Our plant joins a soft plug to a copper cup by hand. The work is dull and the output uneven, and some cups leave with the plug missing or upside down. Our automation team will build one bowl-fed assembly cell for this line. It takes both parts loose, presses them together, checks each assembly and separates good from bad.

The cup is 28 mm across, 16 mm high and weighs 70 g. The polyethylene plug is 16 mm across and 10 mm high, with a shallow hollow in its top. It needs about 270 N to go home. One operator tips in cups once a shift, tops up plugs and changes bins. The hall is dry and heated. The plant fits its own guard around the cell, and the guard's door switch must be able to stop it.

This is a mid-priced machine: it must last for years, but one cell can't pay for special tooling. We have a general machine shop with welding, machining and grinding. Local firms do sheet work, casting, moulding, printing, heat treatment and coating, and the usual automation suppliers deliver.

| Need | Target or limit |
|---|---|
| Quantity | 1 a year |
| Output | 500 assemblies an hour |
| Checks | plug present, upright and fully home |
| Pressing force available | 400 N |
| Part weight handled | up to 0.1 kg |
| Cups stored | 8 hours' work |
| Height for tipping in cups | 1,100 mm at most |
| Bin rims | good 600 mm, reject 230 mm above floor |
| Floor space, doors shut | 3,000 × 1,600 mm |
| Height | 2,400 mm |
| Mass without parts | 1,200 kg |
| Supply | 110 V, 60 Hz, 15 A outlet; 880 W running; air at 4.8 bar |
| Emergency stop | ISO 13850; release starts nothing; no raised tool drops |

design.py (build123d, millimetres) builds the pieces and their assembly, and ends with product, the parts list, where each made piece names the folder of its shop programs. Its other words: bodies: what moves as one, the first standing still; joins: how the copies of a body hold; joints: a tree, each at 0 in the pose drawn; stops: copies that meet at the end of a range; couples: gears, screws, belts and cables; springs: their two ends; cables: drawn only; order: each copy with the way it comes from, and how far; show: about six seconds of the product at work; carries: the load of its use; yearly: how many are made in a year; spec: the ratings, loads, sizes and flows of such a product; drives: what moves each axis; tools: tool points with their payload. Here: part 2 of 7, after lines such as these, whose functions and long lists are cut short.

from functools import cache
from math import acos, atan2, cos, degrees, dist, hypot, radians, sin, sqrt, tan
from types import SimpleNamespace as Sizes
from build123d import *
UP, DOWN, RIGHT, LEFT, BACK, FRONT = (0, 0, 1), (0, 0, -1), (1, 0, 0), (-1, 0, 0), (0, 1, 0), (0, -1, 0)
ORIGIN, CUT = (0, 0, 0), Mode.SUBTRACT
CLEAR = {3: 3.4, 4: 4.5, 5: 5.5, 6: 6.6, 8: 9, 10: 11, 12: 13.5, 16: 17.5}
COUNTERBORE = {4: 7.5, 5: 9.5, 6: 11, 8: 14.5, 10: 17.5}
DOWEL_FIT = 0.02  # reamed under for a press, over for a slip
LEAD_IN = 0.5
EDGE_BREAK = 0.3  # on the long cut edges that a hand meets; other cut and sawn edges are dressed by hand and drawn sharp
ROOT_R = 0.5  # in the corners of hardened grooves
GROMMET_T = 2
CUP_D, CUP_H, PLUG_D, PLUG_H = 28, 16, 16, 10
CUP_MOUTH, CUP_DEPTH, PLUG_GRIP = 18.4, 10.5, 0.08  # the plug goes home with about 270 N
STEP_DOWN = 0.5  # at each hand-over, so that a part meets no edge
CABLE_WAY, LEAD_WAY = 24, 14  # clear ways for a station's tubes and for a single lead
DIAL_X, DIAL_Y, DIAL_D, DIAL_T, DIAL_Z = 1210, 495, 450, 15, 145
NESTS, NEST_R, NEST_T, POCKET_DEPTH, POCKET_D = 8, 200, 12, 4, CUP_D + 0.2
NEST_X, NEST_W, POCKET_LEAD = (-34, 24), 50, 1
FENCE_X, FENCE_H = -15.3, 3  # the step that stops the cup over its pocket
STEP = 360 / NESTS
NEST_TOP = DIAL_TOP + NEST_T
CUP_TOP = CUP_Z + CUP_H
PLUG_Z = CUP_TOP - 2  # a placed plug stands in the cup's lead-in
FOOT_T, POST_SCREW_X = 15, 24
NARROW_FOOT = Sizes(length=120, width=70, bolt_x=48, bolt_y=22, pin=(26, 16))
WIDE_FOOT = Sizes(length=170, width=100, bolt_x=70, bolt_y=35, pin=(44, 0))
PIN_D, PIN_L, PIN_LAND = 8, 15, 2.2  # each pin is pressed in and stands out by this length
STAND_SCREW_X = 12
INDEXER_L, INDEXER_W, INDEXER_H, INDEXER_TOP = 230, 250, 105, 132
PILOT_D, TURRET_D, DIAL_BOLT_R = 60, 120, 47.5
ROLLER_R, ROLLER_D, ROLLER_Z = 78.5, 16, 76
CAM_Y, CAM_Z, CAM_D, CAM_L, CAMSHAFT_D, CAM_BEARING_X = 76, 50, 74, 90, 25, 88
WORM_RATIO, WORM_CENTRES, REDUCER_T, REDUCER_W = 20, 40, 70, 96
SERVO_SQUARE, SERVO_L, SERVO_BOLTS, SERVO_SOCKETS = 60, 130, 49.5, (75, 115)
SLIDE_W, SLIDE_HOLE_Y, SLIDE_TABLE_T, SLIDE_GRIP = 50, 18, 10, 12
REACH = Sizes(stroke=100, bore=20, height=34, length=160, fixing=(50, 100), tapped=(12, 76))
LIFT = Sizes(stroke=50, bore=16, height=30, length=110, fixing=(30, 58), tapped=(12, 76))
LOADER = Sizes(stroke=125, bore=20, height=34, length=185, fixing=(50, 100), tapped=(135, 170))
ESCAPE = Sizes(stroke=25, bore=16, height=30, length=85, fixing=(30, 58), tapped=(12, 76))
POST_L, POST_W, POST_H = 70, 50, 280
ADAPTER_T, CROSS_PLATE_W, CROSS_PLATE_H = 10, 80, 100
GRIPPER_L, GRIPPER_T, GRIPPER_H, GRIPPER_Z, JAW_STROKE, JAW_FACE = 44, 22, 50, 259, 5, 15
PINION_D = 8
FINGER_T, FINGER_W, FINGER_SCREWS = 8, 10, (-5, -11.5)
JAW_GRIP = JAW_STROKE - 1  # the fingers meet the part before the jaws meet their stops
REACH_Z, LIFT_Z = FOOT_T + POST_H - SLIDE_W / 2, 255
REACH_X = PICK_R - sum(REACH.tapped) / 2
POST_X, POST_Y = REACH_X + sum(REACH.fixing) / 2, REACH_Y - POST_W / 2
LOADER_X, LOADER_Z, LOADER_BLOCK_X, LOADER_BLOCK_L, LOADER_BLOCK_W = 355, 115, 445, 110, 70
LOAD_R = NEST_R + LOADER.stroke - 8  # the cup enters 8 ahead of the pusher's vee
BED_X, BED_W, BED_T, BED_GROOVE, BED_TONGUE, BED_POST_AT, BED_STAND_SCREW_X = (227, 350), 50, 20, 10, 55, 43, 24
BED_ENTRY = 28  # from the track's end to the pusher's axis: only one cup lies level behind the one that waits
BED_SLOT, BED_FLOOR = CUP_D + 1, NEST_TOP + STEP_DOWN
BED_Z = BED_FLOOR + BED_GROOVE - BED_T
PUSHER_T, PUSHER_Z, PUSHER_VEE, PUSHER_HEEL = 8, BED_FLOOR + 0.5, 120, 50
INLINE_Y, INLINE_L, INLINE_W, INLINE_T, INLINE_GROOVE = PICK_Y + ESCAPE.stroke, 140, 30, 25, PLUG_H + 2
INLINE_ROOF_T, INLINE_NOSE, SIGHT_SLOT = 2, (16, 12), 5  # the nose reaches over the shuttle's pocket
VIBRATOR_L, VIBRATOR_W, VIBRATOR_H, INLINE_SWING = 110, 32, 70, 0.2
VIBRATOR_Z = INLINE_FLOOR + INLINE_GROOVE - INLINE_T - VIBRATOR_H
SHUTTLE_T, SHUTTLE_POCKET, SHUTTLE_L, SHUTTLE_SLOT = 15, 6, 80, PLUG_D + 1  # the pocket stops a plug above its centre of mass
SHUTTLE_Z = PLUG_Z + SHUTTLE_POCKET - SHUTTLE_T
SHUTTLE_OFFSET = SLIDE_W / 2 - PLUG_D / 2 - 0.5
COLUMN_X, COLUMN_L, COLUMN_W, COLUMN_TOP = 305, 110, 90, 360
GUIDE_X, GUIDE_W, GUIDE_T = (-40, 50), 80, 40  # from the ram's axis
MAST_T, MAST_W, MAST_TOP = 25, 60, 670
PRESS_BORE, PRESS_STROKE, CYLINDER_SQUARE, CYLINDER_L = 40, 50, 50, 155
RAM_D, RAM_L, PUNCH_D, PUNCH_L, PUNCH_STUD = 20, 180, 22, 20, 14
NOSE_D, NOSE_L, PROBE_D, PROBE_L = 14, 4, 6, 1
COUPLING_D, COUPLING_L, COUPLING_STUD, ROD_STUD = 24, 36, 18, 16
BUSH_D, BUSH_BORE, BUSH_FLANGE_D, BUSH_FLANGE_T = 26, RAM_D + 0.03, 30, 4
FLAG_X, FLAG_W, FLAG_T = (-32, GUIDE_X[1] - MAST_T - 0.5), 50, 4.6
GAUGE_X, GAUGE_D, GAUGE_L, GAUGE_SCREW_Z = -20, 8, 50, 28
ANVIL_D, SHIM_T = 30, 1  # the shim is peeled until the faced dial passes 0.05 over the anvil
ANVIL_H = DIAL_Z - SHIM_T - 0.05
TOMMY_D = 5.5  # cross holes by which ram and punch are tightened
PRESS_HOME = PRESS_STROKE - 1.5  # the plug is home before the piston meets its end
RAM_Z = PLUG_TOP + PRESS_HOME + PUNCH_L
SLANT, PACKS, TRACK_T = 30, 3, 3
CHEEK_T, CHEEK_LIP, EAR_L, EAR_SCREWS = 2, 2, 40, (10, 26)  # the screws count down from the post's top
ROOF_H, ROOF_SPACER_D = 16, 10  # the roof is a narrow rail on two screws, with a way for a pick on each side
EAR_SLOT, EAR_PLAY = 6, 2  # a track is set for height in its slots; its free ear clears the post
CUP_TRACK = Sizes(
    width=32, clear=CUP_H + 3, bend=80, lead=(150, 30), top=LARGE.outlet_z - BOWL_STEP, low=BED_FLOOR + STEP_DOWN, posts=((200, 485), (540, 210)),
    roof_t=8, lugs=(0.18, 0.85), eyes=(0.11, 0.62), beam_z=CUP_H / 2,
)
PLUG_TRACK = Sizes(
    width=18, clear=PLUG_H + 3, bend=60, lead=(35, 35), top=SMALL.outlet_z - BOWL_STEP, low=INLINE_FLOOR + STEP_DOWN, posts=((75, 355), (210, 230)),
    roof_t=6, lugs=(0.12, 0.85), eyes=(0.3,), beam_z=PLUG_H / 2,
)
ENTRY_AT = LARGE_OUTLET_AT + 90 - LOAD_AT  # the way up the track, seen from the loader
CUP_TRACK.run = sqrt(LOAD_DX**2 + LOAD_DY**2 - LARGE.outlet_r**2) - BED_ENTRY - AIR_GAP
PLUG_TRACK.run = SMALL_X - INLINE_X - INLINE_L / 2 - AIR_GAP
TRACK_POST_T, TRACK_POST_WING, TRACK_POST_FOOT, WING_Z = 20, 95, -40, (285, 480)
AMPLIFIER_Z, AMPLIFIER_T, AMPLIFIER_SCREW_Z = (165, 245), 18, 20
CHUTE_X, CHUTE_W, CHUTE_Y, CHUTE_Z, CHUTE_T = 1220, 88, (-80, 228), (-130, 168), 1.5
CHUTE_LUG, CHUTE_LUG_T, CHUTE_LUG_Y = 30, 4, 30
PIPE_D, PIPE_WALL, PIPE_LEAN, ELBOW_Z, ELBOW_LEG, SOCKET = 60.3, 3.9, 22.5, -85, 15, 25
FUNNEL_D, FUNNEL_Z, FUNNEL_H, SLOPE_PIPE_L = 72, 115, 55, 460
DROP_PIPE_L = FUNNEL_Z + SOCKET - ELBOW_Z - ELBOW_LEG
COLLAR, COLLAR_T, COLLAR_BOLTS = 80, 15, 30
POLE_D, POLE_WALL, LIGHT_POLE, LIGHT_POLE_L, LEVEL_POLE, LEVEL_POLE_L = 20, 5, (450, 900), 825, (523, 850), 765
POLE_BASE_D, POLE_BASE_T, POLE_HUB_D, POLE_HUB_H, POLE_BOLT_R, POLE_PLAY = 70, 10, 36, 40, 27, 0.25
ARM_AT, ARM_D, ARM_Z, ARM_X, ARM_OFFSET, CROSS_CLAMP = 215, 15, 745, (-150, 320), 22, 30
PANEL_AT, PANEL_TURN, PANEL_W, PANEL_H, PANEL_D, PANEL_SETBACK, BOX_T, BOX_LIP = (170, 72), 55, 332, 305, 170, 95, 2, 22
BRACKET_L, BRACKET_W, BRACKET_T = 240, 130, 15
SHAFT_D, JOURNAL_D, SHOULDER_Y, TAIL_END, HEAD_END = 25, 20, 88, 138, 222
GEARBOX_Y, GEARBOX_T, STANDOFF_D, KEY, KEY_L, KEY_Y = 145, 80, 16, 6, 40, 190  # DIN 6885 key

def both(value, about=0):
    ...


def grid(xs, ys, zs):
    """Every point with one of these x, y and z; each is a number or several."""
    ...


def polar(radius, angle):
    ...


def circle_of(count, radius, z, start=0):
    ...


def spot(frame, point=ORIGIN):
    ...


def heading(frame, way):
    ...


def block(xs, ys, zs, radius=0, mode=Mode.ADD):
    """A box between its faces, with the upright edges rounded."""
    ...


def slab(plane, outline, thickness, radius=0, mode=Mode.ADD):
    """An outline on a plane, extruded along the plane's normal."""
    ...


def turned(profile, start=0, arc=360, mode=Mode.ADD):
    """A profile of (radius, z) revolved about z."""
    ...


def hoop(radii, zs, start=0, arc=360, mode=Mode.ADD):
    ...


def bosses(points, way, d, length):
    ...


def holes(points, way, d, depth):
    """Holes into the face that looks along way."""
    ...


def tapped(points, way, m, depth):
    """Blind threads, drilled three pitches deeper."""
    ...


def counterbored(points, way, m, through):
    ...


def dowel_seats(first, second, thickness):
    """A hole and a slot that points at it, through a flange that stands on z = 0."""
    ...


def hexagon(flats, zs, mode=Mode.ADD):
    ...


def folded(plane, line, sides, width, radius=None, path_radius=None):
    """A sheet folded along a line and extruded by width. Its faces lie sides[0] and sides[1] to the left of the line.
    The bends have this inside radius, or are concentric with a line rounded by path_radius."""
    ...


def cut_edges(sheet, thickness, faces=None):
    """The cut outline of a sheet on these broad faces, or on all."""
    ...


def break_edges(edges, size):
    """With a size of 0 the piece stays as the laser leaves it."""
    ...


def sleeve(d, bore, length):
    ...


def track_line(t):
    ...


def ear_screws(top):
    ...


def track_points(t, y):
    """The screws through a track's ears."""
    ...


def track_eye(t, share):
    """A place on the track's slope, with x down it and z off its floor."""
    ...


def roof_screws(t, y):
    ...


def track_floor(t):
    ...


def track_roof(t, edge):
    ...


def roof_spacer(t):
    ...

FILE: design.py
def track_cheek(t, edge):
    _, (x0, z0), (x1, z1), _ = track_line(t)
    with BuildPart() as part:
        folded(Plane.XZ, track_line(t), (-TRACK_T, t.clear + CHEEK_LIP), CHEEK_T, path_radius=t.bend)
        with BuildSketch(Plane.XZ):  # lugs for the roof
            with Locations(*[spot(track_eye(t, share), (0, 0, t.clear + ROOF_H / 4))[::2] for share in t.lugs]):
                SlotCenterToCenter(ROOF_H / 2, ROOF_H, rotation=degrees(atan2(x1 - x0, z0 - z1)))
        extrude(amount=CHEEK_T)
        for x, top in t.posts:
            left, right = both(EAR_L / 2, x)
            roots = [(v, z0 + (v - x0) * (z1 - z0) / (x1 - x0) + 8) for v in (right, left)]
            slab(Plane.XZ, [(left, top - sum(EAR_SCREWS)), (right, top - sum(EAR_SCREWS)), *roots], CHEEK_T)
        break_edges(part.edges().filter_by(Plane.XZ), edge)
        with BuildSketch(Plane.XZ):
            with Locations(*[(x, z) for x, _, z in track_points(t, 0)]):
                SlotCenterToCenter(EAR_SLOT, CLEAR[5], rotation=90)
        extrude(amount=CHEEK_T, mode=CUT)
        holes([spot(track_eye(t, share), (0, 0, t.beam_z)) for share in t.eyes], BACK, 4.5, CHEEK_T)  # for the light beams
        holes(roof_screws(t, 0), BACK, CLEAR[5], CHEEK_T)
    return part.part


def make_cup_track_floor():
    return track_floor(CUP_TRACK)


def make_cup_track_roof(edge=EDGE_BREAK):
    return track_roof(CUP_TRACK, edge)


def make_cup_roof_spacer():
    return roof_spacer(CUP_TRACK)


def make_cup_track_cheek(edge=EDGE_BREAK):
    return track_cheek(CUP_TRACK, edge)


def make_plug_track_floor():
    return track_floor(PLUG_TRACK)


def make_plug_track_roof(edge=EDGE_BREAK):
    return track_roof(PLUG_TRACK, edge)


def make_plug_roof_spacer():
    return roof_spacer(PLUG_TRACK)


def make_plug_track_cheek(edge=EDGE_BREAK):
    return track_cheek(PLUG_TRACK, edge)


def stand(length, width, height):
    """A bar on end, held by two screws from under the table."""
    block(both(length / 2), both(width / 2), (0, height))
    tapped(grid(both(STAND_SCREW_X), 0, 0), DOWN, 6, 18)


def track_prop(t, top):
    with BuildPart() as part:
        stand(EAR_L, t.width - EAR_PLAY, top)
        tapped(grid(0, (t.width - EAR_PLAY) / 2, ear_screws(top)), BACK, 5, 10)
    return part.part


def make_cup_track_prop():
    return track_prop(CUP_TRACK, CUP_TRACK.posts[1][1])


def make_plug_track_prop():
    return track_prop(PLUG_TRACK, PLUG_TRACK.posts[1][1])


AMPLIFIERS = grid(TRACK_POST_T / 2, 25 - TRACK_POST_WING, AMPLIFIER_Z)
PLUG_AMPLIFIER = (0, (EAR_PLAY - PLUG_TRACK.width) / 2, AMPLIFIER_Z[1])
AMPLIFIER_SCREWS = grid(AMPLIFIER_T, 0, both(AMPLIFIER_SCREW_Z))


def make_cup_track_post():
    half, top = CUP_TRACK.width / 2, CUP_TRACK.posts[0][1]
    outline = [(-TRACK_POST_WING, 0), (half, 0), (half, top), (EAR_PLAY - half, top), (EAR_PLAY - half, top - 45), (-half - 22, top - 45),
        (-half - 22, WING_Z[1]), (25 - TRACK_POST_WING, WING_Z[1]), (-TRACK_POST_WING, WING_Z[0])]
    with BuildPart() as part:
        slab(Plane.YZ.offset(-TRACK_POST_T / 2), outline, TRACK_POST_T)
        fillet(part.edges().filter_by(Axis.X).filter_by_position(Axis.Z, top - 46, top - 44), 8.5)
        tapped(grid(0, both(STAND_SCREW_X, TRACK_POST_FOOT), 0), DOWN, 6, 18)
        tapped(grid(0, half, ear_screws(top)), BACK, 5, 10)
        tapped([(x, y, z + dz) for x, y, z in AMPLIFIERS for dz in both(AMPLIFIER_SCREW_Z)], RIGHT, 4, 10)
    return part.part


def make_plug_track_post():
    """It holds the track at its inlet, and carries an amplifier."""
    x, y, z = PLUG_AMPLIFIER
    with BuildPart() as part:
        add(track_prop(PLUG_TRACK, PLUG_TRACK.posts[0][1]))
        tapped(grid(x, y, both(AMPLIFIER_SCREW_Z, z)), FRONT, 4, 10)
    return part.part


def make_fibre_amplifier():
    with BuildPart() as part:
        block((0, AMPLIFIER_T), both(13), both(28), 3)
        holes(AMPLIFIER_SCREWS, RIGHT, CLEAR[4], AMPLIFIER_T)
    return part.part


FORK_T = 8


def fork_screw(t):
    return [(9, t.width / 2 + CHEEK_T + FORK_T, t.beam_z)]


def fibre_fork(t):
    top, inside = t.clear + ROOF_H, t.width / 2 + CHEEK_T
    with BuildPart() as part:
        block((-5, 15), both(inside + FORK_T), (0, top + 6), 2)
        block((-5, 15), both(inside), (0, top), mode=CUT)
        holes(fork_screw(t), BACK, 4, FORK_T)
    return part.part


def make_fibre_fork():
    return fibre_fork(CUP_TRACK)


def make_plug_fork():
    return fibre_fork(PLUG_TRACK)


# ---------------------------------------------------------------- indexer

INDEXER_BOLTS, INDEXER_DOWELS = grid(both(90), both(138), FOOT_T), [(55, 138, FOOT_T), (-55, -138, FOOT_T)]
REDUCER_BOLTS = grid(0, both(36), (-34, 20))  # about the camshaft
SERVO_HOLES = grid(both(SERVO_BOLTS / 2), both(SERVO_BOLTS / 2), 0)
DIAL_DOWEL = polar(DIAL_BOLT_R, 30)


def make_indexer_housing():
    x, y = INDEXER_L / 2, INDEXER_W / 2
    with BuildPart() as part:
        block(both(x), both(y), (0, INDEXER_H), 8)
        block(both(x), both(y + 25), (0, FOOT_T), 8)
        block(both(x - 14), both(y - 8), (10, INDEXER_H), 10, CUT)
        for side, way in ((-1, LEFT), (1, RIGHT)):
            bosses([(side * CAM_BEARING_X, CAM_Y, CAM_Z)], way, 68, 20)
            holes([(side * (CAM_BEARING_X + 16), CAM_Y, CAM_Z)], way, 52, 16)
        holes([(-x, CAM_Y, CAM_Z)], LEFT, 40, 12)
        bosses(grid(0, -y, (30, 70)), FRONT, 22, 5)  # drain plug and sight glass
        holes(INDEXER_BOLTS, UP, CLEAR[10], FOOT_T)
        dowel_seats(*INDEXER_DOWELS, FOOT_T)
        holes([(-x, CAM_Y + dy, CAM_Z + dz) for _, dy, dz in REDUCER_BOLTS], LEFT, 6, 12)
    return part.part


def make_indexer_lid():
    with BuildPart() as part:
        block(both(INDEXER_L / 2), both(INDEXER_W / 2), (0, 10), 8)
        bosses([ORIGIN], UP, 180, INDEXER_TOP - INDEXER_H)
        bosses(grid(both(105), both(115), 10), UP, 10, 6)  # its own screws
        bosses([(80, -85, 10)], UP, 22, 8)  # oil filler
        Hole(70)
        hoop((60, 75), (2, 18), mode=CUT)
    return part.part


def make_turret_outer_ring():
    """Crossed-roller ring 120 x 150 x 16."""
    with BuildPart() as part:
        turned([(68, 0), (75, 0), (75, 16), (68, 16), (68, 12), (72, 8), (68, 4)])
    return part.part


def make_turret_inner_ring():
    with BuildPart() as part:
        turned([(TURRET_D / 2, 0), (67.9, 0), (67.9, 4), (71.9, 8), (67.9, 12), (67.9, 16), (TURRET_D / 2, 16)])
    return part.part


def lip_seal(shaft, outside):
    """Its lip is drawn free, and presses on the shaft."""
    r, rim = shaft / 2, outside / 2
    with BuildPart() as part:
        turned([(rim, 0), (rim, 7), (r + 0.5, 7), (r + 0.5, 4), (r - 0.11 * (rim - r), 1.5), (r + 0.5, 0), (r + 2, 0), (r + 2, 5), (rim - 2, 5), (rim - 2, 0)])
    return part.part


def make_turret_seal():
    return lip_seal(TURRET_D, 140)


def make_camshaft_seal():
    return lip_seal(CAMSHAFT_D, 40)


def make_turret():
    low, seat = ROLLER_Z + 14, INDEXER_H + 2
    with BuildPart() as part:
        turned([(0, low), (90, low), (90, low + 12), (65, low + 12), (65, seat), (TURRET_D / 2, seat), (TURRET_D / 2, DIAL_Z),
                (PILOT_D / 2 - 0.02, DIAL_Z), (PILOT_D / 2 - 0.02, DIAL_Z + 9), (PILOT_D / 2 - 1, DIAL_Z + 10), (0, DIAL_Z + 10)])
        holes(circle_of(NESTS, ROLLER_R, low), DOWN, 9, 12)
        holes(circle_of(6, DIAL_BOLT_R, DIAL_Z), UP, 8, 18)
        holes([(*DIAL_DOWEL, DIAL_Z)], UP, 8 - DOWEL_FIT, 15)
    return part.part


def make_cam_roller():
    with BuildPart() as part:
        turned([(0, 0), (ROLLER_D / 2, 0), (ROLLER_D / 2, 14), (4.5, 14), (4.5, 26), (0, 26)])
    return part.part


def cam_section(turn):
    """The plane across the cam's groove where a roller stands when the dial has turned so far."""
    y, x = polar(ROLLER_R, -turn)
    run = Vector(-y, NESTS * (CAM_D / 2 - 6) + x, 0).normalized()
    return Plane(Rot(X=-NESTS * turn) * Location(Plane((x, y - CAM_Y, CAM_D / 2 - 9), x_dir=UP, z_dir=run)))


def make_camshaft():
    """A barrel cam of constant lead along x: one turn moves the dial by one nest."""
    # its maker preloads the rollers
    with BuildPart() as part:
        bosses([(-CAM_L / 2, 0, 0)], RIGHT, CAM_D, CAM_L)
        for start in range(-48, 48, 16):
            with BuildSketch(*[cam_section(start + k) for k in range(0, 17, 2)]):
                Rectangle(28, ROLLER_D + 0.3)
            loft(mode=CUT)
        bosses([(-CAM_L / 2 - 2, 0, 0)], RIGHT, 2 * (ROLLER_Z - CAM_Z - 1), CAM_L + 4)
        bosses([(-CAM_BEARING_X, 0, 0)], RIGHT, 32, 2 * CAM_BEARING_X)
        bosses([(CAM_BEARING_X + 15, 0, 0)], LEFT, CAMSHAFT_D, CAM_BEARING_X + 15 + INDEXER_L / 2)
        bosses([(-INDEXER_L / 2, 0, 0)], LEFT, JOURNAL_D, REDUCER_T - 5)
        with BuildSketch(Plane((-(INDEXER_L + REDUCER_T) / 2, 0, JOURNAL_D / 2 - 3.5))):
            SlotOverall(KEY_L, KEY)
        extrude(amount=KEY, mode=CUT)
    return part.part


def make_cam_bearing_cup():
    """Taper roller bearing 30205."""
    with BuildPart() as part:
        turned([(23.1, 3), (26, 3), (26, 16), (20.1, 16), (20.1, 15)])
    return part.part


def make_cam_bearing_cone():
    with BuildPart() as part:
        turned([(CAMSHAFT_D / 2, 0), (19, 0), (23, 3), (20, 15), (CAMSHAFT_D / 2, 15)])
    return part.part


def make_reducer_housing():
    """About the middle of the camshaft's seat; the motor flange looks along -y."""
    face = -REDUCER_W / 2
    with BuildPart() as part:
        block(both(REDUCER_T / 2), both(-face), (-45, WORM_CENTRES + 32))
        fillet(part.edges().filter_by(Axis.Y), 4)
        holes([(REDUCER_T / 2, 0, 0)], RIGHT, 35.1, REDUCER_T)
        holes([(10.1, 0, 0)], RIGHT, 64, 20.2)
        holes([(0, face, WORM_CENTRES)], FRONT, 20.1, REDUCER_W - 8)
        holes([(0, face + 14, WORM_CENTRES)], FRONT, 26, 6.2)
        holes([(0, face, WORM_CENTRES)], FRONT, 50.05, 4)
        holes([(REDUCER_T / 2, y, z) for _, y, z in REDUCER_BOLTS], RIGHT, CLEAR[6], REDUCER_T)
        holes([(x, face, WORM_CENTRES + z) for x, z, _ in SERVO_HOLES], FRONT, 5, 8)
    return part.part


def hollow_wheel(length):
    """A worm wheel on its keyed hollow shaft, along x."""
    # the teeth inside bought units are left off
    with BuildPart() as part:
        bosses([(-length / 2, 0, 0)], RIGHT, 35, length)
        bosses([(-10, 0, 0)], RIGHT, 59, 20)
        holes([(length / 2, 0, 0)], RIGHT, JOURNAL_D + 0.02, length)
        block(both(length / 2), both(KEY / 2), (0, JOURNAL_D / 2 + 2.8), mode=CUT)
    return part.part


def make_reducer_wheel():
    return hollow_wheel(REDUCER_T - 2)


def make_reducer_worm():
    with BuildPart() as part:
        turned([(0, -5), (10, -5), (10, -14.1), (12.5, -14.1), (12.5, -20.1), (10, -20.1), (10, 9 - REDUCER_W), (0, 9 - REDUCER_W)])
        holes([ORIGIN], UP, 11.02, 32)
        block(both(2), (0, 7.3), (-32, 0), mode=CUT)
    return part.part


def make_servo_stator():
    """Case, winding, brake and encoder, with the power and encoder sockets; the flange lies on z = 0."""
    half = SERVO_SQUARE / 2
    with BuildPart() as part:
        block(both(half), both(half), (8, SERVO_L))
        chamfer(part.edges().filter_by(Axis.Z), 18)
        block(both(half), both(half), (0, 8), 4)
        bosses([ORIGIN], DOWN, 50, 3)
        bosses(grid(-half, 0, SERVO_SOCKETS), LEFT, 16, 14)
        holes([(0, 0, -3)], DOWN, 11.1, 110)
        holes([(0, 0, 14.9)], DOWN, 31, 55.2)
        holes([(0, 0, 84)], DOWN, 42, 6)
        holes(SERVO_HOLES, DOWN, CLEAR[5], 8)
    return part.part


def make_servo_rotor():
    """Keyed shaft, magnet drum and brake disc."""
    with BuildPart() as part:
        bosses([(0, 0, -30)], UP, 11, 135)
        bosses([(0, 0, 15)], UP, 30, 55)
        bosses([(0, 0, 85)], UP, 40, 4)
        block(both(2), (0, 7), (-28, -8))
    return part.part


# ---------------------------------------------------------------- dial

NEST_SCREWS, NEST_DOWELS = grid(-24, both(15), NEST_T + FENCE_H), grid(8, both(19), NEST_T)
NEST_PLACES = [Rot(Z=k * STEP) * Pos(NEST_R, 0, 0) for k in range(NESTS)]


def make_dial():
    def at_nests(points):
        return [spot(at, (x, y, DIAL_T)) for at in NEST_PLACES for x, y, _ in points]

    with BuildPart() as part:
        bosses([ORIGIN], UP, DIAL_D, DIAL_T)
        Hole(PILOT_D / 2)
        counterbored(circle_of(6, DIAL_BOLT_R, DIAL_T), UP, 8, DIAL_T)
        holes([(*DIAL_DOWEL, DIAL_T)], UP, 8 + DOWEL_FIT, DIAL_T)
        holes(at_nests(NEST_SCREWS), UP, 5, DIAL_T)
        holes(at_nests(NEST_DOWELS), UP, 4 - DOWEL_FIT, DIAL_T)
    return part.part


def make_nest():
    with BuildPart() as part:
        block(NEST_X, both(NEST_W / 2), (0, NEST_T + FENCE_H), 5)
        block((FENCE_X, NEST_X[1]), both(NEST_W / 2), (NEST_T, NEST_T + FENCE_H), mode=CUT)
        holes([(0, 0, NEST_T)], UP, POCKET_D, POCKET_DEPTH)
        chamfer(part.edges(Select.LAST).sort_by(Axis.Z)[-1], POCKET_LEAD)
        counterbored(NEST_SCREWS, UP, 5, NEST_T + FENCE_H)
        holes(NEST_DOWELS, UP, 4 + DOWEL_FIT, NEST_T)
    return part.part


def make_cup():
    with BuildPart() as part:
        bosses([ORIGIN], UP, CUP_D, CUP_H)
        chamfer(part.edges().sort_by(Axis.Z)[0], LEAD_IN)
        Hole(1)  # lets out the air under the plug
        holes([(0, 0, CUP_H)], UP, PLUG_D - PLUG_GRIP, CUP_DEPTH)
        holes([(0, 0, CUP_H)], UP, CUP_MOUTH - 2, CUP_TOP - PLUG_Z)
        chamfer(part.edges(Select.LAST).sort_by(Axis.Z)[-1], 1)
    return part.part


def make_plug():
    with BuildPart() as part:
        bosses([ORIGIN], UP, PLUG_D, PLUG_H)
        holes([(0, 0, PLUG_H)], UP, 9, 3)
    return part.part


# ---------------------------------------------------------------- air slides and grippers


def slide_ports(s):
    return grid(s.length, both(12.5), 6)


def slide_body(s):
    """Along x from the nose, on its mounting face z = 0, with guide rail, bore, air ways and end switches."""
    deck = s.height - SLIDE_TABLE_T
    end = 40 + s.stroke
    with BuildPart() as part:
        block((8, s.length), both(SLIDE_W / 2), (0, deck))
        block((8, s.length), both(4), (deck, deck + 3))
        block((8, s.length), both(7), (deck + 3, deck + 6))
        block((s.length, s.length + 6), both(4), (deck - 10, deck - 2))  # socket of the two end switches
        holes([(end, 0, deck / 2)], RIGHT, s.bore, s.stroke + 20)
        holes([(8, 0, deck / 2)], LEFT, 9.1, 13)
        for port, x in zip(slide_ports(s), (end - 1.5, 21.5)):
            holes([port], RIGHT, 5, 6)
            holes([port], RIGHT, 2.2, s.length - x + 2)
            block(both(0.8, x), sorted((0, port[1])), both(0.8, port[2]), mode=CUT)
        holes(grid(s.fixing, both(SLIDE_HOLE_Y), deck), UP, CLEAR[5], deck)
        holes(grid(s.fixing, both(SLIDE_HOLE_Y), deck), UP, COUNTERBORE[5], deck - SLIDE_GRIP)
    return part.part


def slide_table(s):
    """Table, nose plate, rod and piston; it runs out along -x."""
    deck = s.height - SLIDE_TABLE_T
    access = s.fixing + ((s.fixing[0] + s.stroke,) if s is REACH else ())
    with BuildPart() as part:
        block((0, s.length), both(SLIDE_W / 2), (deck + 1, s.height))
        block((7, s.length), both(4.5), (deck, deck + 3), mode=CUT)
        block((7, s.length), both(7.05), (deck + 2.95, deck + 6.05), mode=CUT)
        block((0, 7), both(SLIDE_W / 2), (1, s.height))
        bosses([(7, 0, deck / 2)], RIGHT, 9, s.stroke + 13)
        bosses([(20 + s.stroke, 0, deck / 2)], RIGHT, s.bore - 0.1, 20)
        holes(grid(s.tapped, both(SLIDE_HOLE_Y), s.height), UP, 5, SLIDE_TABLE_T)
        holes(grid(access, both(SLIDE_HOLE_Y), s.height), UP, COUNTERBORE[5], SLIDE_TABLE_T)
    return part.part


def make_reach_slide_body():
    return slide_body(REACH)


def make_reach_slide_table():
    return slide_table(REACH)


def make_lift_slide_body():
    return slide_body(LIFT)


def make_lift_slide_table():
    return slide_table(LIFT)


def make_loader_slide_body():
    return slide_body(LOADER)


def make_loader_slide_table():
    return slide_table(LOADER)


def make_escapement_slide_body():
    return slide_body(ESCAPE)


def make_escapement_slide_table():
    return slide_table(ESCAPE)


GRIPPER_BOLTS, GRIPPER_PORTS = grid(both(12), GRIPPER_T / 2, 35), grid(both(9), 3, GRIPPER_H)


def make_gripper_body():
    with BuildPart() as part:
        block(both(GRIPPER_L / 2), both(GRIPPER_T / 2), (0, GRIPPER_H), 2)
        block(both(JAW_FACE + 4), both(8.05), (2.95, 12.05), mode=CUT)
        for xs in ((JAW_FACE - 6 - JAW_STROKE, JAW_FACE + 1), (-JAW_FACE - 1, 6 + JAW_STROKE - JAW_FACE)):
            block(xs, both(5.2), (0, 3), mode=CUT)
        turned([(0, 12), (2.02, 12), (2.02, 21.95), (3.5, 21.95), (3.5, 24.05), (0, 24.05)], mode=CUT)
        holes(GRIPPER_BOLTS, BACK, CLEAR[4], GRIPPER_T)
        holes(GRIPPER_PORTS, UP, 5, 6)
    return part.part


def make_gripper_jaw():
    with BuildPart() as part:
        block((JAW_FACE - 6, JAW_FACE), both(5), (-15, 3))
        block((JAW_STROKE + 1, JAW_FACE + 4), both(8), (3, 7.5))
        block((-3, JAW_FACE + 4), (PINION_D / 2 + 0.1, 8), (8, 12))
        block((JAW_FACE - 3, JAW_FACE + 4), (PINION_D / 2 + 0.1, 8), (7, 8))
        holes(grid(JAW_FACE, 0, FINGER_SCREWS), RIGHT, 3, 6)
    return part.part


def make_gripper_pinion():
    """Between the two racks, it keeps the jaws centred."""
    with BuildPart() as part:
        turned([(0, 8), (PINION_D / 2, 8), (PINION_D / 2, 12), (2, 12), (2, 22), (3, 22), (3, 24), (0, 24)])
    return part.part


def finger(part_d, tip_z):
    """It closes on that diameter, with its tip so high over the table when the lift is down."""
    pad, back, tip = part_d / 2 + JAW_GRIP, JAW_FACE + FINGER_T, tip_z - GRIPPER_Z + LIFT.stroke
    with BuildPart() as part:
        slab(Plane.XZ.offset(-FINGER_W / 2), [(JAW_FACE, -1), (JAW_FACE, -17), (pad, -17), (pad, tip), (back, tip), (back, -1)], FINGER_W)
        holes(grid(back, 0, FINGER_SCREWS), RIGHT, CLEAR[3], FINGER_T)
    return part.part


def make_cup_finger():
    return finger(CUP_D, NEST_TOP + FENCE_H + 1.5)


def make_plug_finger():
    return finger(PLUG_D, SHUTTLE_Z + SHUTTLE_T + STEP_DOWN)


# ---------------------------------------------------------------- placers


def foot_bolts(foot):
    return grid(both(foot.bolt_x), both(foot.bolt_y), FOOT_T)


def post_pins(foot, z):
    return [(side * foot.pin[0], side * foot.pin[1], z) for side in both(1)]


def station_foot(foot):
    with BuildPart() as part:
        block(both(foot.length / 2), both(foot.width / 2), (0, FOOT_T), 8)
        Hole(CABLE_WAY / 2)
        holes(foot_bolts(foot), UP, CLEAR[8], FOOT_T)
        dowel_seats(*grid(both(foot.bolt_x), 0, 0), FOOT_T)
        holes(post_pins(foot, FOOT_T), UP, PIN_D - DOWEL_FIT, FOOT_T)
        counterbored(grid(both(POST_SCREW_X), 0, 0), DOWN, 8, FOOT_T)
    return part.part


def make_narrow_foot():
    return station_foot(NARROW_FOOT)


def make_wide_foot():
    return station_foot(WIDE_FOOT)


def post(foot, length, width, height):
    block(both(length / 2), both(width / 2), (0, height))
    tapped(grid(both(POST_SCREW_X), 0, 0), DOWN, 8, 22)
    holes(post_pins(foot, 0), DOWN, PIN_D + DOWEL_FIT, PIN_L + 3)


def make_placer_post():
    with BuildPart() as part:
        post(NARROW_FOOT, POST_L, POST_W, POST_H)
        Hole(CABLE_WAY / 2)
        tapped(grid([REACH_X + x - POST_X for x in REACH.fixing], POST_W / 2, both(SLIDE_HOLE_Y, REACH_Z - FOOT_T)), BACK, 5, 10)
    return part.part


CROSS_PLATE_SCREWS = grid(both((REACH.tapped[1] - REACH.tapped[0]) / 2), 0, both(SLIDE_HOLE_Y))
GRIPPER_PLATE_SCREWS = grid(both(SLIDE_HOLE_Y), 0, LIFT.tapped)


def make_cross_plate():
    """Joins the lift's body to the reach's table; its face is y = 0."""
    with BuildPart() as part:
        block(both(CROSS_PLATE_W / 2), (-ADAPTER_T, 0), (-SLIDE_W / 2, CROSS_PLATE_H - SLIDE_W / 2))
        fillet(part.edges().filter_by(Axis.Y), 4)
        counterbored(CROSS_PLATE_SCREWS, BACK, 5, ADAPTER_T)
        holes(grid(both(SLIDE_HOLE_Y), 0, [LIFT_Z + z - REACH_Z for z in LIFT.fixing]), BACK, 5, ADAPTER_T)
    return part.part


def make_gripper_plate():
    with BuildPart() as part:
        block(both(SLIDE_W / 2), (-ADAPTER_T, 0), (0, sum(LIFT.tapped)))
        fillet(part.edges().filter_by(Axis.Y), 4)
        counterbored(GRIPPER_PLATE_SCREWS, BACK, 5, ADAPTER_T)
        holes([(x, 0, GRIPPER_Z - LIFT_Z + z) for x, _, z in GRIPPER_BOLTS], BACK, 4, ADAPTER_T)
    return part.part


# ---------------------------------------------------------------- cup loader and plug escapement

BED_SCREWS = grid(both(BED_STAND_SCREW_X), BED_POST_AT, BED_T)
PUSHER_SCREWS = grid(both((LOADER.tapped[1] - LOADER.tapped[0]) / 2), both(SLIDE_HOLE_Y), 0)
PUSHER_X = LOADER_X + sum(LOADER.tapped) / 2
PUSHER_RISER_H = PUSHER_Z - LOADER_Z - LOADER.height
SHUTTLE_SCREWS = grid(both(SLIDE_HOLE_Y), both((ESCAPE.tapped[1] - ESCAPE.tapped[0]) / 2), SHUTTLE_T)
VIBRATOR_BOLTS, INLINE_SCREWS = grid(both(VIBRATOR_L / 2 - 7), 0, 8), grid(both(25), 0, 0)
INLINE_ROOF_SCREWS = grid(both(50), both((INLINE_W + PLUG_TRACK.width) / 4), 0)


def groove(xs, width, top, depth, angle=0):
    """A groove with rounded roots, along x turned by angle."""
    plane = Plane.YZ.rotated((0, 0, angle)).offset(xs[0])
    slab(plane, [(-width / 2, top - depth), (width / 2, top - depth), (width / 2, top + 1), (-width / 2, top + 1)], xs[1] - xs[0], ROOT_R, CUT)


def make_loader_block():
    with BuildPart() as part:
        post(WIDE_FOOT, LOADER_BLOCK_L, LOADER_BLOCK_W, LOADER_Z - FOOT_T)
        tapped(grid([LOADER_X + x - LOADER_BLOCK_X for x in LOADER.fixing], both(SLIDE_HOLE_Y), LOADER_Z - FOOT_T), UP, 5, 10)
    return part.part


def make_loader_bed():
    """About the place where the cup waits: the pusher's groove runs along x, and the track's groove joins it.
    It is set to the pusher, and then screwed down by its tongue."""
    (front, rear), half = [x - LOAD_R for x in BED_X], BED_W / 2
    dx, dy = polar(1, ENTRY_AT)
    entry = [((BED_ENTRY + dy * half) / dx, -half), (rear, (BED_ENTRY - dx * rear) / dy)]  # square to the track
    with BuildPart() as part:
        slab(Plane.XY, [(front, -half), *entry, (rear, BED_TONGUE), (-rear, BED_TONGUE), (-rear, half), (front, half)], BED_T)
        fillet(part.edges().filter_by(Axis.Z).sort_by_distance((-rear, half))[0], 9)
        groove((front, rear), BED_SLOT, BED_T, BED_GROOVE)
        groove((0, BED_ENTRY + 1), CUP_TRACK.width, BED_T, BED_GROOVE, ENTRY_AT)
        holes(BED_SCREWS, UP, CLEAR[5], BED_T)
    return part.part


def make_bed_stand():
    with BuildPart() as part:
        stand(60, 20, BED_Z)
        tapped(grid(both(BED_STAND_SCREW_X), 0, BED_Z), UP, 5, 12)
    return part.part


def make_pusher():
    """Its vee centres the cup, and its flank holds the queue back while it is out."""
    half, heel = CUP_D / 2, PUSHER_HEEL / 2
    apex = NEST_R + LOADER.stroke + half / sin(radians(PUSHER_VEE / 2)) - PUSHER_X
    tip = apex - (half - 1) / tan(radians(PUSHER_VEE / 2))
    flank = [(tip, half - 1), (tip, half), (-heel, half), (-heel, heel), (heel, heel)]
    with BuildPart() as part:
        slab(Plane.XY, [(apex, 0), *[(x, -y) for x, y in flank], *flank[::-1]], PUSHER_T)
        fillet([part.edges().filter_by(Axis.Z).sort_by_distance(p)[0] for p in ((apex, 0), (-heel, half), (-heel, -half))], 4)
        holes(PUSHER_SCREWS, DOWN, CLEAR[5], PUSHER_T)
    return part.part


def make_pusher_riser():
    with BuildPart() as part:
        block(both(PUSHER_HEEL / 2), both(SLIDE_W / 2), (0, PUSHER_RISER_H))
        holes(PUSHER_SCREWS, DOWN, CLEAR[5], PUSHER_RISER_H)
    return part.part


def make_escapement_stand():
    height = SHUTTLE_Z - ESCAPE.height
    with BuildPart() as part:
        stand(SLIDE_W, SLIDE_W, height)
        tapped(grid(both(SLIDE_HOLE_Y), both((ESCAPE.fixing[1] - ESCAPE.fixing[0]) / 2), height), UP, 5, 10)
    return part.part


def make_shuttle():
    """Its pocket takes one plug; its edge holds the next one back."""
    with BuildPart() as part:
        block(both(SLIDE_W / 2), both(SHUTTLE_L / 2), (0, SHUTTLE_T), 3)
        with BuildSketch(Plane.XY.offset(SHUTTLE_T)):
            SlotCenterPoint((SLIDE_W / 2, 0), (SHUTTLE_OFFSET, 0), SHUTTLE_SLOT)
        extrude(amount=-SHUTTLE_POCKET, mode=CUT)
        fillet(part.edges(Select.LAST).group_by(Axis.Z)[0].sort_by(Axis.X)[:-1], ROOT_R)
        counterbored(SHUTTLE_SCREWS, UP, 5, SHUTTLE_T)
    return part.part


def make_inline_stand():
    with BuildPart() as part:
        stand(VIBRATOR_L, 20, VIBRATOR_Z)
        tapped([(x, y, VIBRATOR_Z) for x, y, _ in VIBRATOR_BOLTS], UP, 5, 10)
    return part.part


def make_vibrator_base():
    with BuildPart() as part:
        block(both(VIBRATOR_L / 2), both(VIBRATOR_W / 2), (0, 8))
        block(both(40), both(VIBRATOR_W / 2), (0, VIBRATOR_H - 12), 3)
        block(both(30 + INLINE_SWING), both(10.05), (34.95, 45.05), mode=CUT)
        block(both(26), both(6), (45, VIBRATOR_H), mode=CUT)
        holes(VIBRATOR_BOLTS, UP, CLEAR[5], 8)
    return part.part

def make_vibrator_top():
    with BuildPart() as part:
        block(both(40), both(VIBRATOR_W / 2), (VIBRATOR_H - 10, VIBRATOR_H), 3)
        block(both(20), both(5), (45, VIBRATOR_H))
        block(both(30), both(10), (35, 45))
        holes([(x, y, VIBRATOR_H) for x, y, _ in INLINE_SCREWS], UP, 4, 10)
    return part.part


def make_inline_track():
    floor = INLINE_T - INLINE_GROOVE
    with BuildPart() as part:
        block(both(INLINE_L / 2), both(INLINE_W / 2), (0, INLINE_T))
        groove(both(INLINE_L / 2), PLUG_TRACK.width, INLINE_T, INLINE_GROOVE)
        counterbored([(x, y, floor) for x, y, _ in INLINE_SCREWS], UP, 4, floor)
        tapped([(x, y, INLINE_T) for x, y, _ in INLINE_ROOF_SCREWS], UP, 3, 7)
    return part.part


def make_inline_roof():
    """It keeps the plugs upright in the track and in the shuttle's pocket."""
    with BuildPart() as part:
        with BuildSketch():
            RectangleRounded(INLINE_L, INLINE_W, 2)
            with Locations((-INLINE_L / 2, 0)):
                RectangleRounded(2 * INLINE_NOSE[0], INLINE_NOSE[1], 4)
            SlotOverall(INLINE_L - 20, SIGHT_SLOT, mode=CUT)
        extrude(amount=INLINE_ROOF_T)
        holes(INLINE_ROOF_SCREWS, DOWN, CLEAR[3], INLINE_ROOF_T)
    return part.part


SENSOR_R, SENSOR_X, SENSOR_POST_H, SENSOR_POST_T = 258, -24, 195, 15
SENSOR_Z = (NEST_TOP + 8, CUP_TOP + 4, NEST_TOP + 8)  # the beams; the post has holes for both heights
SENSOR_SCREWS = grid(14, 12, (-3, -28))


def make_sensor_post():
    with BuildPart() as part:
        stand(40, SENSOR_POST_T, SENSOR_POST_H)
        tapped([(SENSOR_X + x, SENSOR_POST_T / 2, beam + z) for beam in SENSOR_Z[:2] for x, _, z in SENSOR_SCREWS], BACK, 3, 9)
    return part.part


def make_part_sensor():
    """It looks along -x from the origin."""
    with BuildPart() as part:
        block((0, 20), (0, 12), (-34, 6), 1)
        bosses([(0, 6, 0)], LEFT, 8, 1)
        holes(SENSOR_SCREWS, BACK, CLEAR[3], 12)
    return part.part


# ---------------------------------------------------------------- press

GUIDE_BOLTS = grid(GUIDE_X[0], both(30), GUIDE_T / 2)
MAST_X = GUIDE_X[1] - MAST_T / 2
MAST_BOLTS = grid(0, both(14), 0)
CYLINDER_BOLTS = grid(CYLINDER_SQUARE / 2, both(18), (14, CYLINDER_L - 14))
CYLINDER_Z = MAST_TOP - CYLINDER_L
ROD_END = RAM_Z + RAM_L + FLAG_T + COUPLING_L - CYLINDER_Z
CYLINDER_PORTS = [(-12, 0, CYLINDER_L), (-19, 22, CYLINDER_L)]
REGULATOR_AT, REGULATOR_BOLTS = (-15, -COLUMN_W / 2, 140), grid(both(12), -30, 0)


def make_press_column():
    height = COLUMN_TOP - FOOT_T
    with BuildPart() as part:
        post(WIDE_FOOT, COLUMN_L, COLUMN_W, height)
        Hole(CABLE_WAY / 2)
        tapped([(-COLUMN_L / 2, y, height - z) for _, y, z in GUIDE_BOLTS], LEFT, 8, 22)
        tapped([(REGULATOR_AT[0] + x, *REGULATOR_AT[1:]) for x, _, _ in REGULATOR_BOLTS], FRONT, 4, 12)
    return part.part


def make_ram_guide():
    with BuildPart() as part:
        block(GUIDE_X, both(GUIDE_W / 2), (0, GUIDE_T))
        Hole(BUSH_D / 2)
        holes([(GAUGE_X, 0, GUIDE_T)], UP, GAUGE_D + DOWEL_FIT, GUIDE_T)
        holes([(GUIDE_X[0], 0, GAUGE_SCREW_Z)], LEFT, 4, GAUGE_X - GUIDE_X[0])
        counterbored(GUIDE_BOLTS, LEFT, 8, GUIDE_X[1] - GUIDE_X[0])
        counterbored([(MAST_X, y, 0) for _, y, _ in MAST_BOLTS], DOWN, 8, GUIDE_T)
    return part.part


def make_ram_bush():
    """0.04 tight in the guide, which closes the bore by 0.03."""
    r, bore = BUSH_D / 2 + 0.02, BUSH_BORE / 2
    with BuildPart() as part:
        turned([(bore, -GUIDE_T), (r - LEAD_IN, -GUIDE_T), (r, 1 - GUIDE_T), (r, 0), (BUSH_FLANGE_D / 2, 0), (BUSH_FLANGE_D / 2, BUSH_FLANGE_T),
            (bore, BUSH_FLANGE_T)])
    return part.part


def make_press_mast():
    with BuildPart() as part:
        block(both(MAST_T / 2), both(MAST_W / 2), (0, MAST_TOP - COLUMN_TOP))
        tapped(MAST_BOLTS, DOWN, 8, 22)
        counterbored([(MAST_T / 2, y, CYLINDER_Z - COLUMN_TOP + z) for _, y, z in CYLINDER_BOLTS], RIGHT, 6, MAST_T)
    return part.part


def make_press_cylinder():
    with BuildPart() as part:
        block(both(CYLINDER_SQUARE / 2), both(MAST_W / 2), (0, CYLINDER_L), 4)
        bosses([ORIGIN], DOWN, 35, 25)
        holes([(0, 0, CYLINDER_L - 30)], UP, PRESS_BORE, PRESS_STROKE + 45)
        holes([(0, 0, -25)], DOWN, 16.1, 56)
        holes(CYLINDER_BOLTS, RIGHT, 6, 14)
        holes(CYLINDER_PORTS, UP, 5, 6)
        holes(CYLINDER_PORTS, UP, 2.5, CYLINDER_L - 30)
        block((CYLINDER_PORTS[1][0] - 1, -10), (10, CYLINDER_PORTS[1][1] + 1), (30.5, 33), mode=CUT)
    return part.part


def make_press_rod():
    with BuildPart() as part:
        bosses([(0, 0, CYLINDER_L - 30)], DOWN, PRESS_BORE - 0.1, 45)
        bosses([(0, 0, ROD_END)], UP, 16, CYLINDER_L - 50 - ROD_END)
        bosses([(0, 0, ROD_END)], DOWN, 10, ROD_STUD)
    return part.part


def make_rod_coupling():
    """It lets the rod stand 1 off the ram's axis and lean by 5 degrees."""
    # the floating ball between its socket and its stud is drawn solid
    with BuildPart() as part:
        turned([(0, -COUPLING_STUD), (5, -COUPLING_STUD), (5, 8), (COUPLING_D / 2, 8), (COUPLING_D / 2, COUPLING_L - 10), (0, COUPLING_L - 10)])
        hexagon(17, (0, 6))
        hexagon(17, (COUPLING_L - 10, COUPLING_L))
        holes([(0, 0, COUPLING_L)], UP, 10, ROD_STUD + 3)
    return part.part


def make_gauge_flag():
    """Ground flat. Its rear edge runs just off the mast and keeps the ram from turning, so that the gauge always sees the same spot."""
    with BuildPart() as part:
        block(FLAG_X, both(FLAG_W / 2), (0, FLAG_T), 3)
        Hole(CLEAR[10] / 2)
    return part.part


def make_ram():
    """0.04 of play in its bush, once that is pressed in."""
    with BuildPart() as part:
        bosses([ORIGIN], UP, RAM_D - 0.04, RAM_L)
        chamfer(part.edges().filter_by(GeomType.CIRCLE), LEAD_IN)
        tapped([(0, 0, RAM_L)], UP, 10, 18)
        tapped([ORIGIN], DOWN, 10, 18)
        holes([(0, RAM_D / 2, 30)], BACK, TOMMY_D, RAM_D)
    return part.part


PUNCH_PROFILE = [(3.5, PUNCH_STUD), (5, PUNCH_STUD - 1.5), (5, 3), (3.9, 3), (3.9, 0), (PUNCH_D / 2, 0)]
PUNCH_TIP = -PUNCH_L - PROBE_L
PUNCH_NOSE = [(PUNCH_D / 2, 2 * NOSE_L - PUNCH_L), (NOSE_D / 2, NOSE_L - PUNCH_L), (NOSE_D / 2, -PUNCH_L), (PROBE_D / 2 + PROBE_L / 2, -PUNCH_L),
    (PROBE_D / 2, PUNCH_TIP)]


def make_punch():
    """Its nose enters the cup and stops on the plug alone. Its tip goes into the plug's hollow, and stands on a plug that is upside down."""
    with BuildPart() as part:
        turned([(0, PUNCH_STUD), *PUNCH_PROFILE, *PUNCH_NOSE, (0, PUNCH_TIP)])
        holes([(0, PUNCH_D / 2, -7)], BACK, TOMMY_D, PUNCH_D)
    return part.part


def make_anvil_shim():
    return sleeve(ANVIL_D, CLEAR[10], SHIM_T)


def make_anvil():
    with BuildPart() as part:
        bosses([ORIGIN], UP, ANVIL_D, ANVIL_H)
        chamfer(part.edges().filter_by(GeomType.CIRCLE), 1)
        tapped([ORIGIN], DOWN, 10, 20)
    return part.part


GAUGE_TOP = RAM_Z + RAM_L - PRESS_HOME - 2.5 - COLUMN_TOP  # gaps: 2.5 on a good plug, 3.5 on an inverted one, 1 on none


def make_height_gauge():
    with BuildPart() as part:
        bosses([(0, 0, GAUGE_TOP)], DOWN, GAUGE_D, GAUGE_L)
    return part.part


def make_press_regulator():
    with BuildPart() as part:
        block(both(18), (-30, 0), both(12), 3)
        bosses([(0, -16, -12)], DOWN, 28, 55)
        holes(REGULATOR_BOLTS, FRONT, CLEAR[4], 30)
    return part.part


# ---------------------------------------------------------------- chute and reject pipe

CHUTE_IN = CHUTE_W - 2 * CHUTE_T
CHUTE_SCREWS = grid(both(25), CHUTE_Y[1] + 17, CHUTE_T)


def make_chute_side(edge=EDGE_BREAK):
    (front, rear), (low, top) = CHUTE_Y, CHUTE_Z
    with BuildPart() as part:
        slab(Plane.YZ, [(front, low), (-2, low), (-2, 0), (rear, 0), (rear, top), (front, top)], CHUTE_T)
        break_edges(cut_edges(part, CHUTE_T), edge)
    return part.part


def make_chute_lug():
    with BuildPart() as part:
        block(both(CHUTE_LUG / 2), both(CHUTE_LUG / 2), (0, CHUTE_LUG_T), 2)
        Hole(CLEAR[6] / 2)
    return part.part


def flat_sheet(length, width, thickness):
    with BuildPart() as part:
        block((0, length), both(width / 2), (0, thickness))
    return part.part


def make_chute_front():
    return flat_sheet(CHUTE_Z[1] - CHUTE_Z[0], CHUTE_IN, CHUTE_T)


def make_chute_ramp():
    """The slide, and the apron that hangs over the table's edge."""
    with BuildPart() as part:
        folded(Plane.YZ.offset(-CHUTE_IN / 2), [(-2, CHUTE_Z[0]), (-2, 2), (CHUTE_Y[1] - CHUTE_T, CHUTE_Z[1] - 22)], (0, CHUTE_T), CHUTE_IN, 2)
    return part.part


def make_chute_back():
    with BuildPart() as part:
        folded(Plane.YZ.offset(-CHUTE_IN / 2), [(CHUTE_Y[1] - CHUTE_T, CHUTE_Z[1]), (CHUTE_Y[1] - CHUTE_T, 0), (CHUTE_Y[1] + 30, 0)], (0, CHUTE_T), CHUTE_IN, 2)
        holes(CHUTE_SCREWS, UP, CLEAR[6], CHUTE_T)
    return part.part


def make_drop_pipe():
    return sleeve(PIPE_D, PIPE_D - 2 * PIPE_WALL, DROP_PIPE_L)


def make_slope_pipe():
    return sleeve(PIPE_D, PIPE_D - 2 * PIPE_WALL, SLOPE_PIPE_L)


def make_funnel():
    with BuildPart() as part:
        turned([(PIPE_D / 2 + 0.05, 0), (FUNNEL_D / 2, 0), (FUNNEL_D / 2, FUNNEL_H), (FUNNEL_D / 2 - 3, FUNNEL_H), (PIPE_D / 2 - PIPE_WALL, SOCKET),
            (PIPE_D / 2 + 0.05, SOCKET)])
    return part.part


def make_pipe_elbow():
    with BuildPart() as part:
        ways = (UP, heading(Rot(X=-PIPE_LEAN), DOWN))
        with BuildLine():
            FilletPolyline(Vector(ways[0]) * (ELBOW_LEG + SOCKET), ORIGIN, Vector(ways[1]) * (ELBOW_LEG + SOCKET), radius=50)
        with BuildSketch(Plane.XY.offset(ELBOW_LEG + SOCKET)):
            Circle(PIPE_D / 2 + 4)
            Circle(PIPE_D / 2 - PIPE_WALL, mode=CUT)
        sweep()
        for way in ways:
            holes([Vector(way) * (ELBOW_LEG + SOCKET)], way, PIPE_D + 0.1, SOCKET)
    return part.part


COLLAR_SCREWS = [(COLLAR_BOLTS, COLLAR_BOLTS, COLLAR_T), (-COLLAR_BOLTS, -COLLAR_BOLTS, COLLAR_T)]


def make_pipe_collar():
    with BuildPart() as part:
        block(both(COLLAR / 2), both(COLLAR / 2), (0, COLLAR_T), 8)
        Hole(PIPE_D / 2 + 0.1)
        holes(COLLAR_SCREWS, UP, CLEAR[6], COLLAR_T)
        holes([(COLLAR / 2, 0, COLLAR_T / 2)], RIGHT, 6, 12)
    return part.part


# ---------------------------------------------------------------- poles, light and level sensor

POLE_BOLTS = circle_of(3, POLE_BOLT_R, POLE_BASE_T, 60)
POLE_SCREW, LEVEL_SCREW, LIGHT_SCREW = [(POLE_HUB_D / 2, 0, POLE_HUB_H - 12)], [(-12, 15.5, 0)], [(18, 0, -10)]  # set screws


def make_pole_base():
    with BuildPart() as part:
        bosses([ORIGIN], UP, POLE_BASE_D, POLE_BASE_T)
        bosses([ORIGIN], UP, POLE_HUB_D, POLE_HUB_H)
        Hole((POLE_D + POLE_PLAY) / 2)
        holes(POLE_BOLTS, UP, CLEAR[6], POLE_BASE_T)
        holes(POLE_SCREW, RIGHT, 6, 10)
    return part.part


def make_light_pole():
    return sleeve(POLE_D, POLE_D - 2 * POLE_WALL, LIGHT_POLE_L)


def make_level_pole():
    return sleeve(POLE_D, POLE_D - 2 * POLE_WALL, LEVEL_POLE_L)


def make_pole_cap():
    with BuildPart() as part:
        turned([(0, -10), (POLE_D / 2 - POLE_WALL + 0.02, -10), (POLE_D / 2 - POLE_WALL + 0.02, 0), (POLE_D / 2, 0), (POLE_D / 2 - 1, 3), (0, 3)])
    return part.part


CLAMP_Y = (-POLE_D / 2 - 8, ARM_OFFSET + ARM_D / 2 + 8)


def make_cross_clamp():
    with BuildPart() as part:
        block(both(CROSS_CLAMP / 2), CLAMP_Y, both(CROSS_CLAMP / 2))
        Hole((POLE_D + POLE_PLAY) / 2)
        holes([(CROSS_CLAMP / 2, ARM_OFFSET, 0)], RIGHT, ARM_D + POLE_PLAY, CROSS_CLAMP)
        holes([(0, CLAMP_Y[0], 0)], FRONT, 6, 10)
        holes([(0, CLAMP_Y[1], 0)], BACK, 6, 10)
    return part.part


def make_level_arm():
    with BuildPart() as part:
        bosses([ORIGIN], UP, ARM_D, ARM_X[1] - ARM_X[0])
    return part.part


def make_level_sensor():
    """It sits on the arm's end, which lies at the origin, and looks down."""
    with BuildPart() as part:
        block((-25, 105), both(15.5), both(18), 4)
        bosses([(60, 0, -18)], DOWN, 28, 10)
        holes([(-25, 0, 0)], LEFT, ARM_D + POLE_PLAY, 25)
        holes(LEVEL_SCREW, BACK, 6, 12)
    return part.part


def make_level_sensor_head():
    with BuildPart() as part:
        block((10, 85), both(15), (18, 45), 4)
    return part.part


LAMP_D, LAMP_H, LAMP_BASE_H = 58, 56, 20


def make_light_base():
    """It sits on the pole's end, which lies at the origin."""
    bore = (POLE_D + POLE_PLAY) / 2
    with BuildPart() as part:
        turned([(bore, -18), (18, -18), (18, -2), (LAMP_D / 2, 2), (LAMP_D / 2, LAMP_BASE_H), (0, LAMP_BASE_H), (0, 0), (bore, 0)])
        holes(LIGHT_SCREW, RIGHT, 6, 10)
    return part.part


def make_lamp():
    with BuildPart() as part:
        bosses([ORIGIN], UP, LAMP_D, LAMP_H)
        chamfer(part.edges().filter_by(GeomType.CIRCLE), 2)
    return part.part


# ---------------------------------------------------------------- operator panel and stop button

PANEL_OUTLINE = [(PANEL_D, PANEL_H), (PANEL_SETBACK, PANEL_H), (0, 0), (PANEL_D, 0)]
PANEL_FACE = Plane(ORIGIN, x_dir=RIGHT, z_dir=(0, -PANEL_H, PANEL_SETBACK))
PANEL_BOLTS, PANEL_WAY = grid(both(100), (60, 120), 0), (55, 90, 0)
PANEL_BACK_SCREWS = grid(both(130), PANEL_D, (13, PANEL_H - 13))
BRACKET_BOLTS = [(-40, 60, 0), (10, 120, 0)]


def make_panel_bracket():
    with BuildPart() as part:
        block(both(BRACKET_L / 2), both(BRACKET_W / 2, PANEL_D / 2), (-BRACKET_T, 0), 8)
        holes(PANEL_BOLTS, UP, 6, BRACKET_T)
        holes([PANEL_WAY], UP, CABLE_WAY + 2 * GROMMET_T, BRACKET_T)
        counterbored(BRACKET_BOLTS, UP, 8, BRACKET_T)
    return part.part
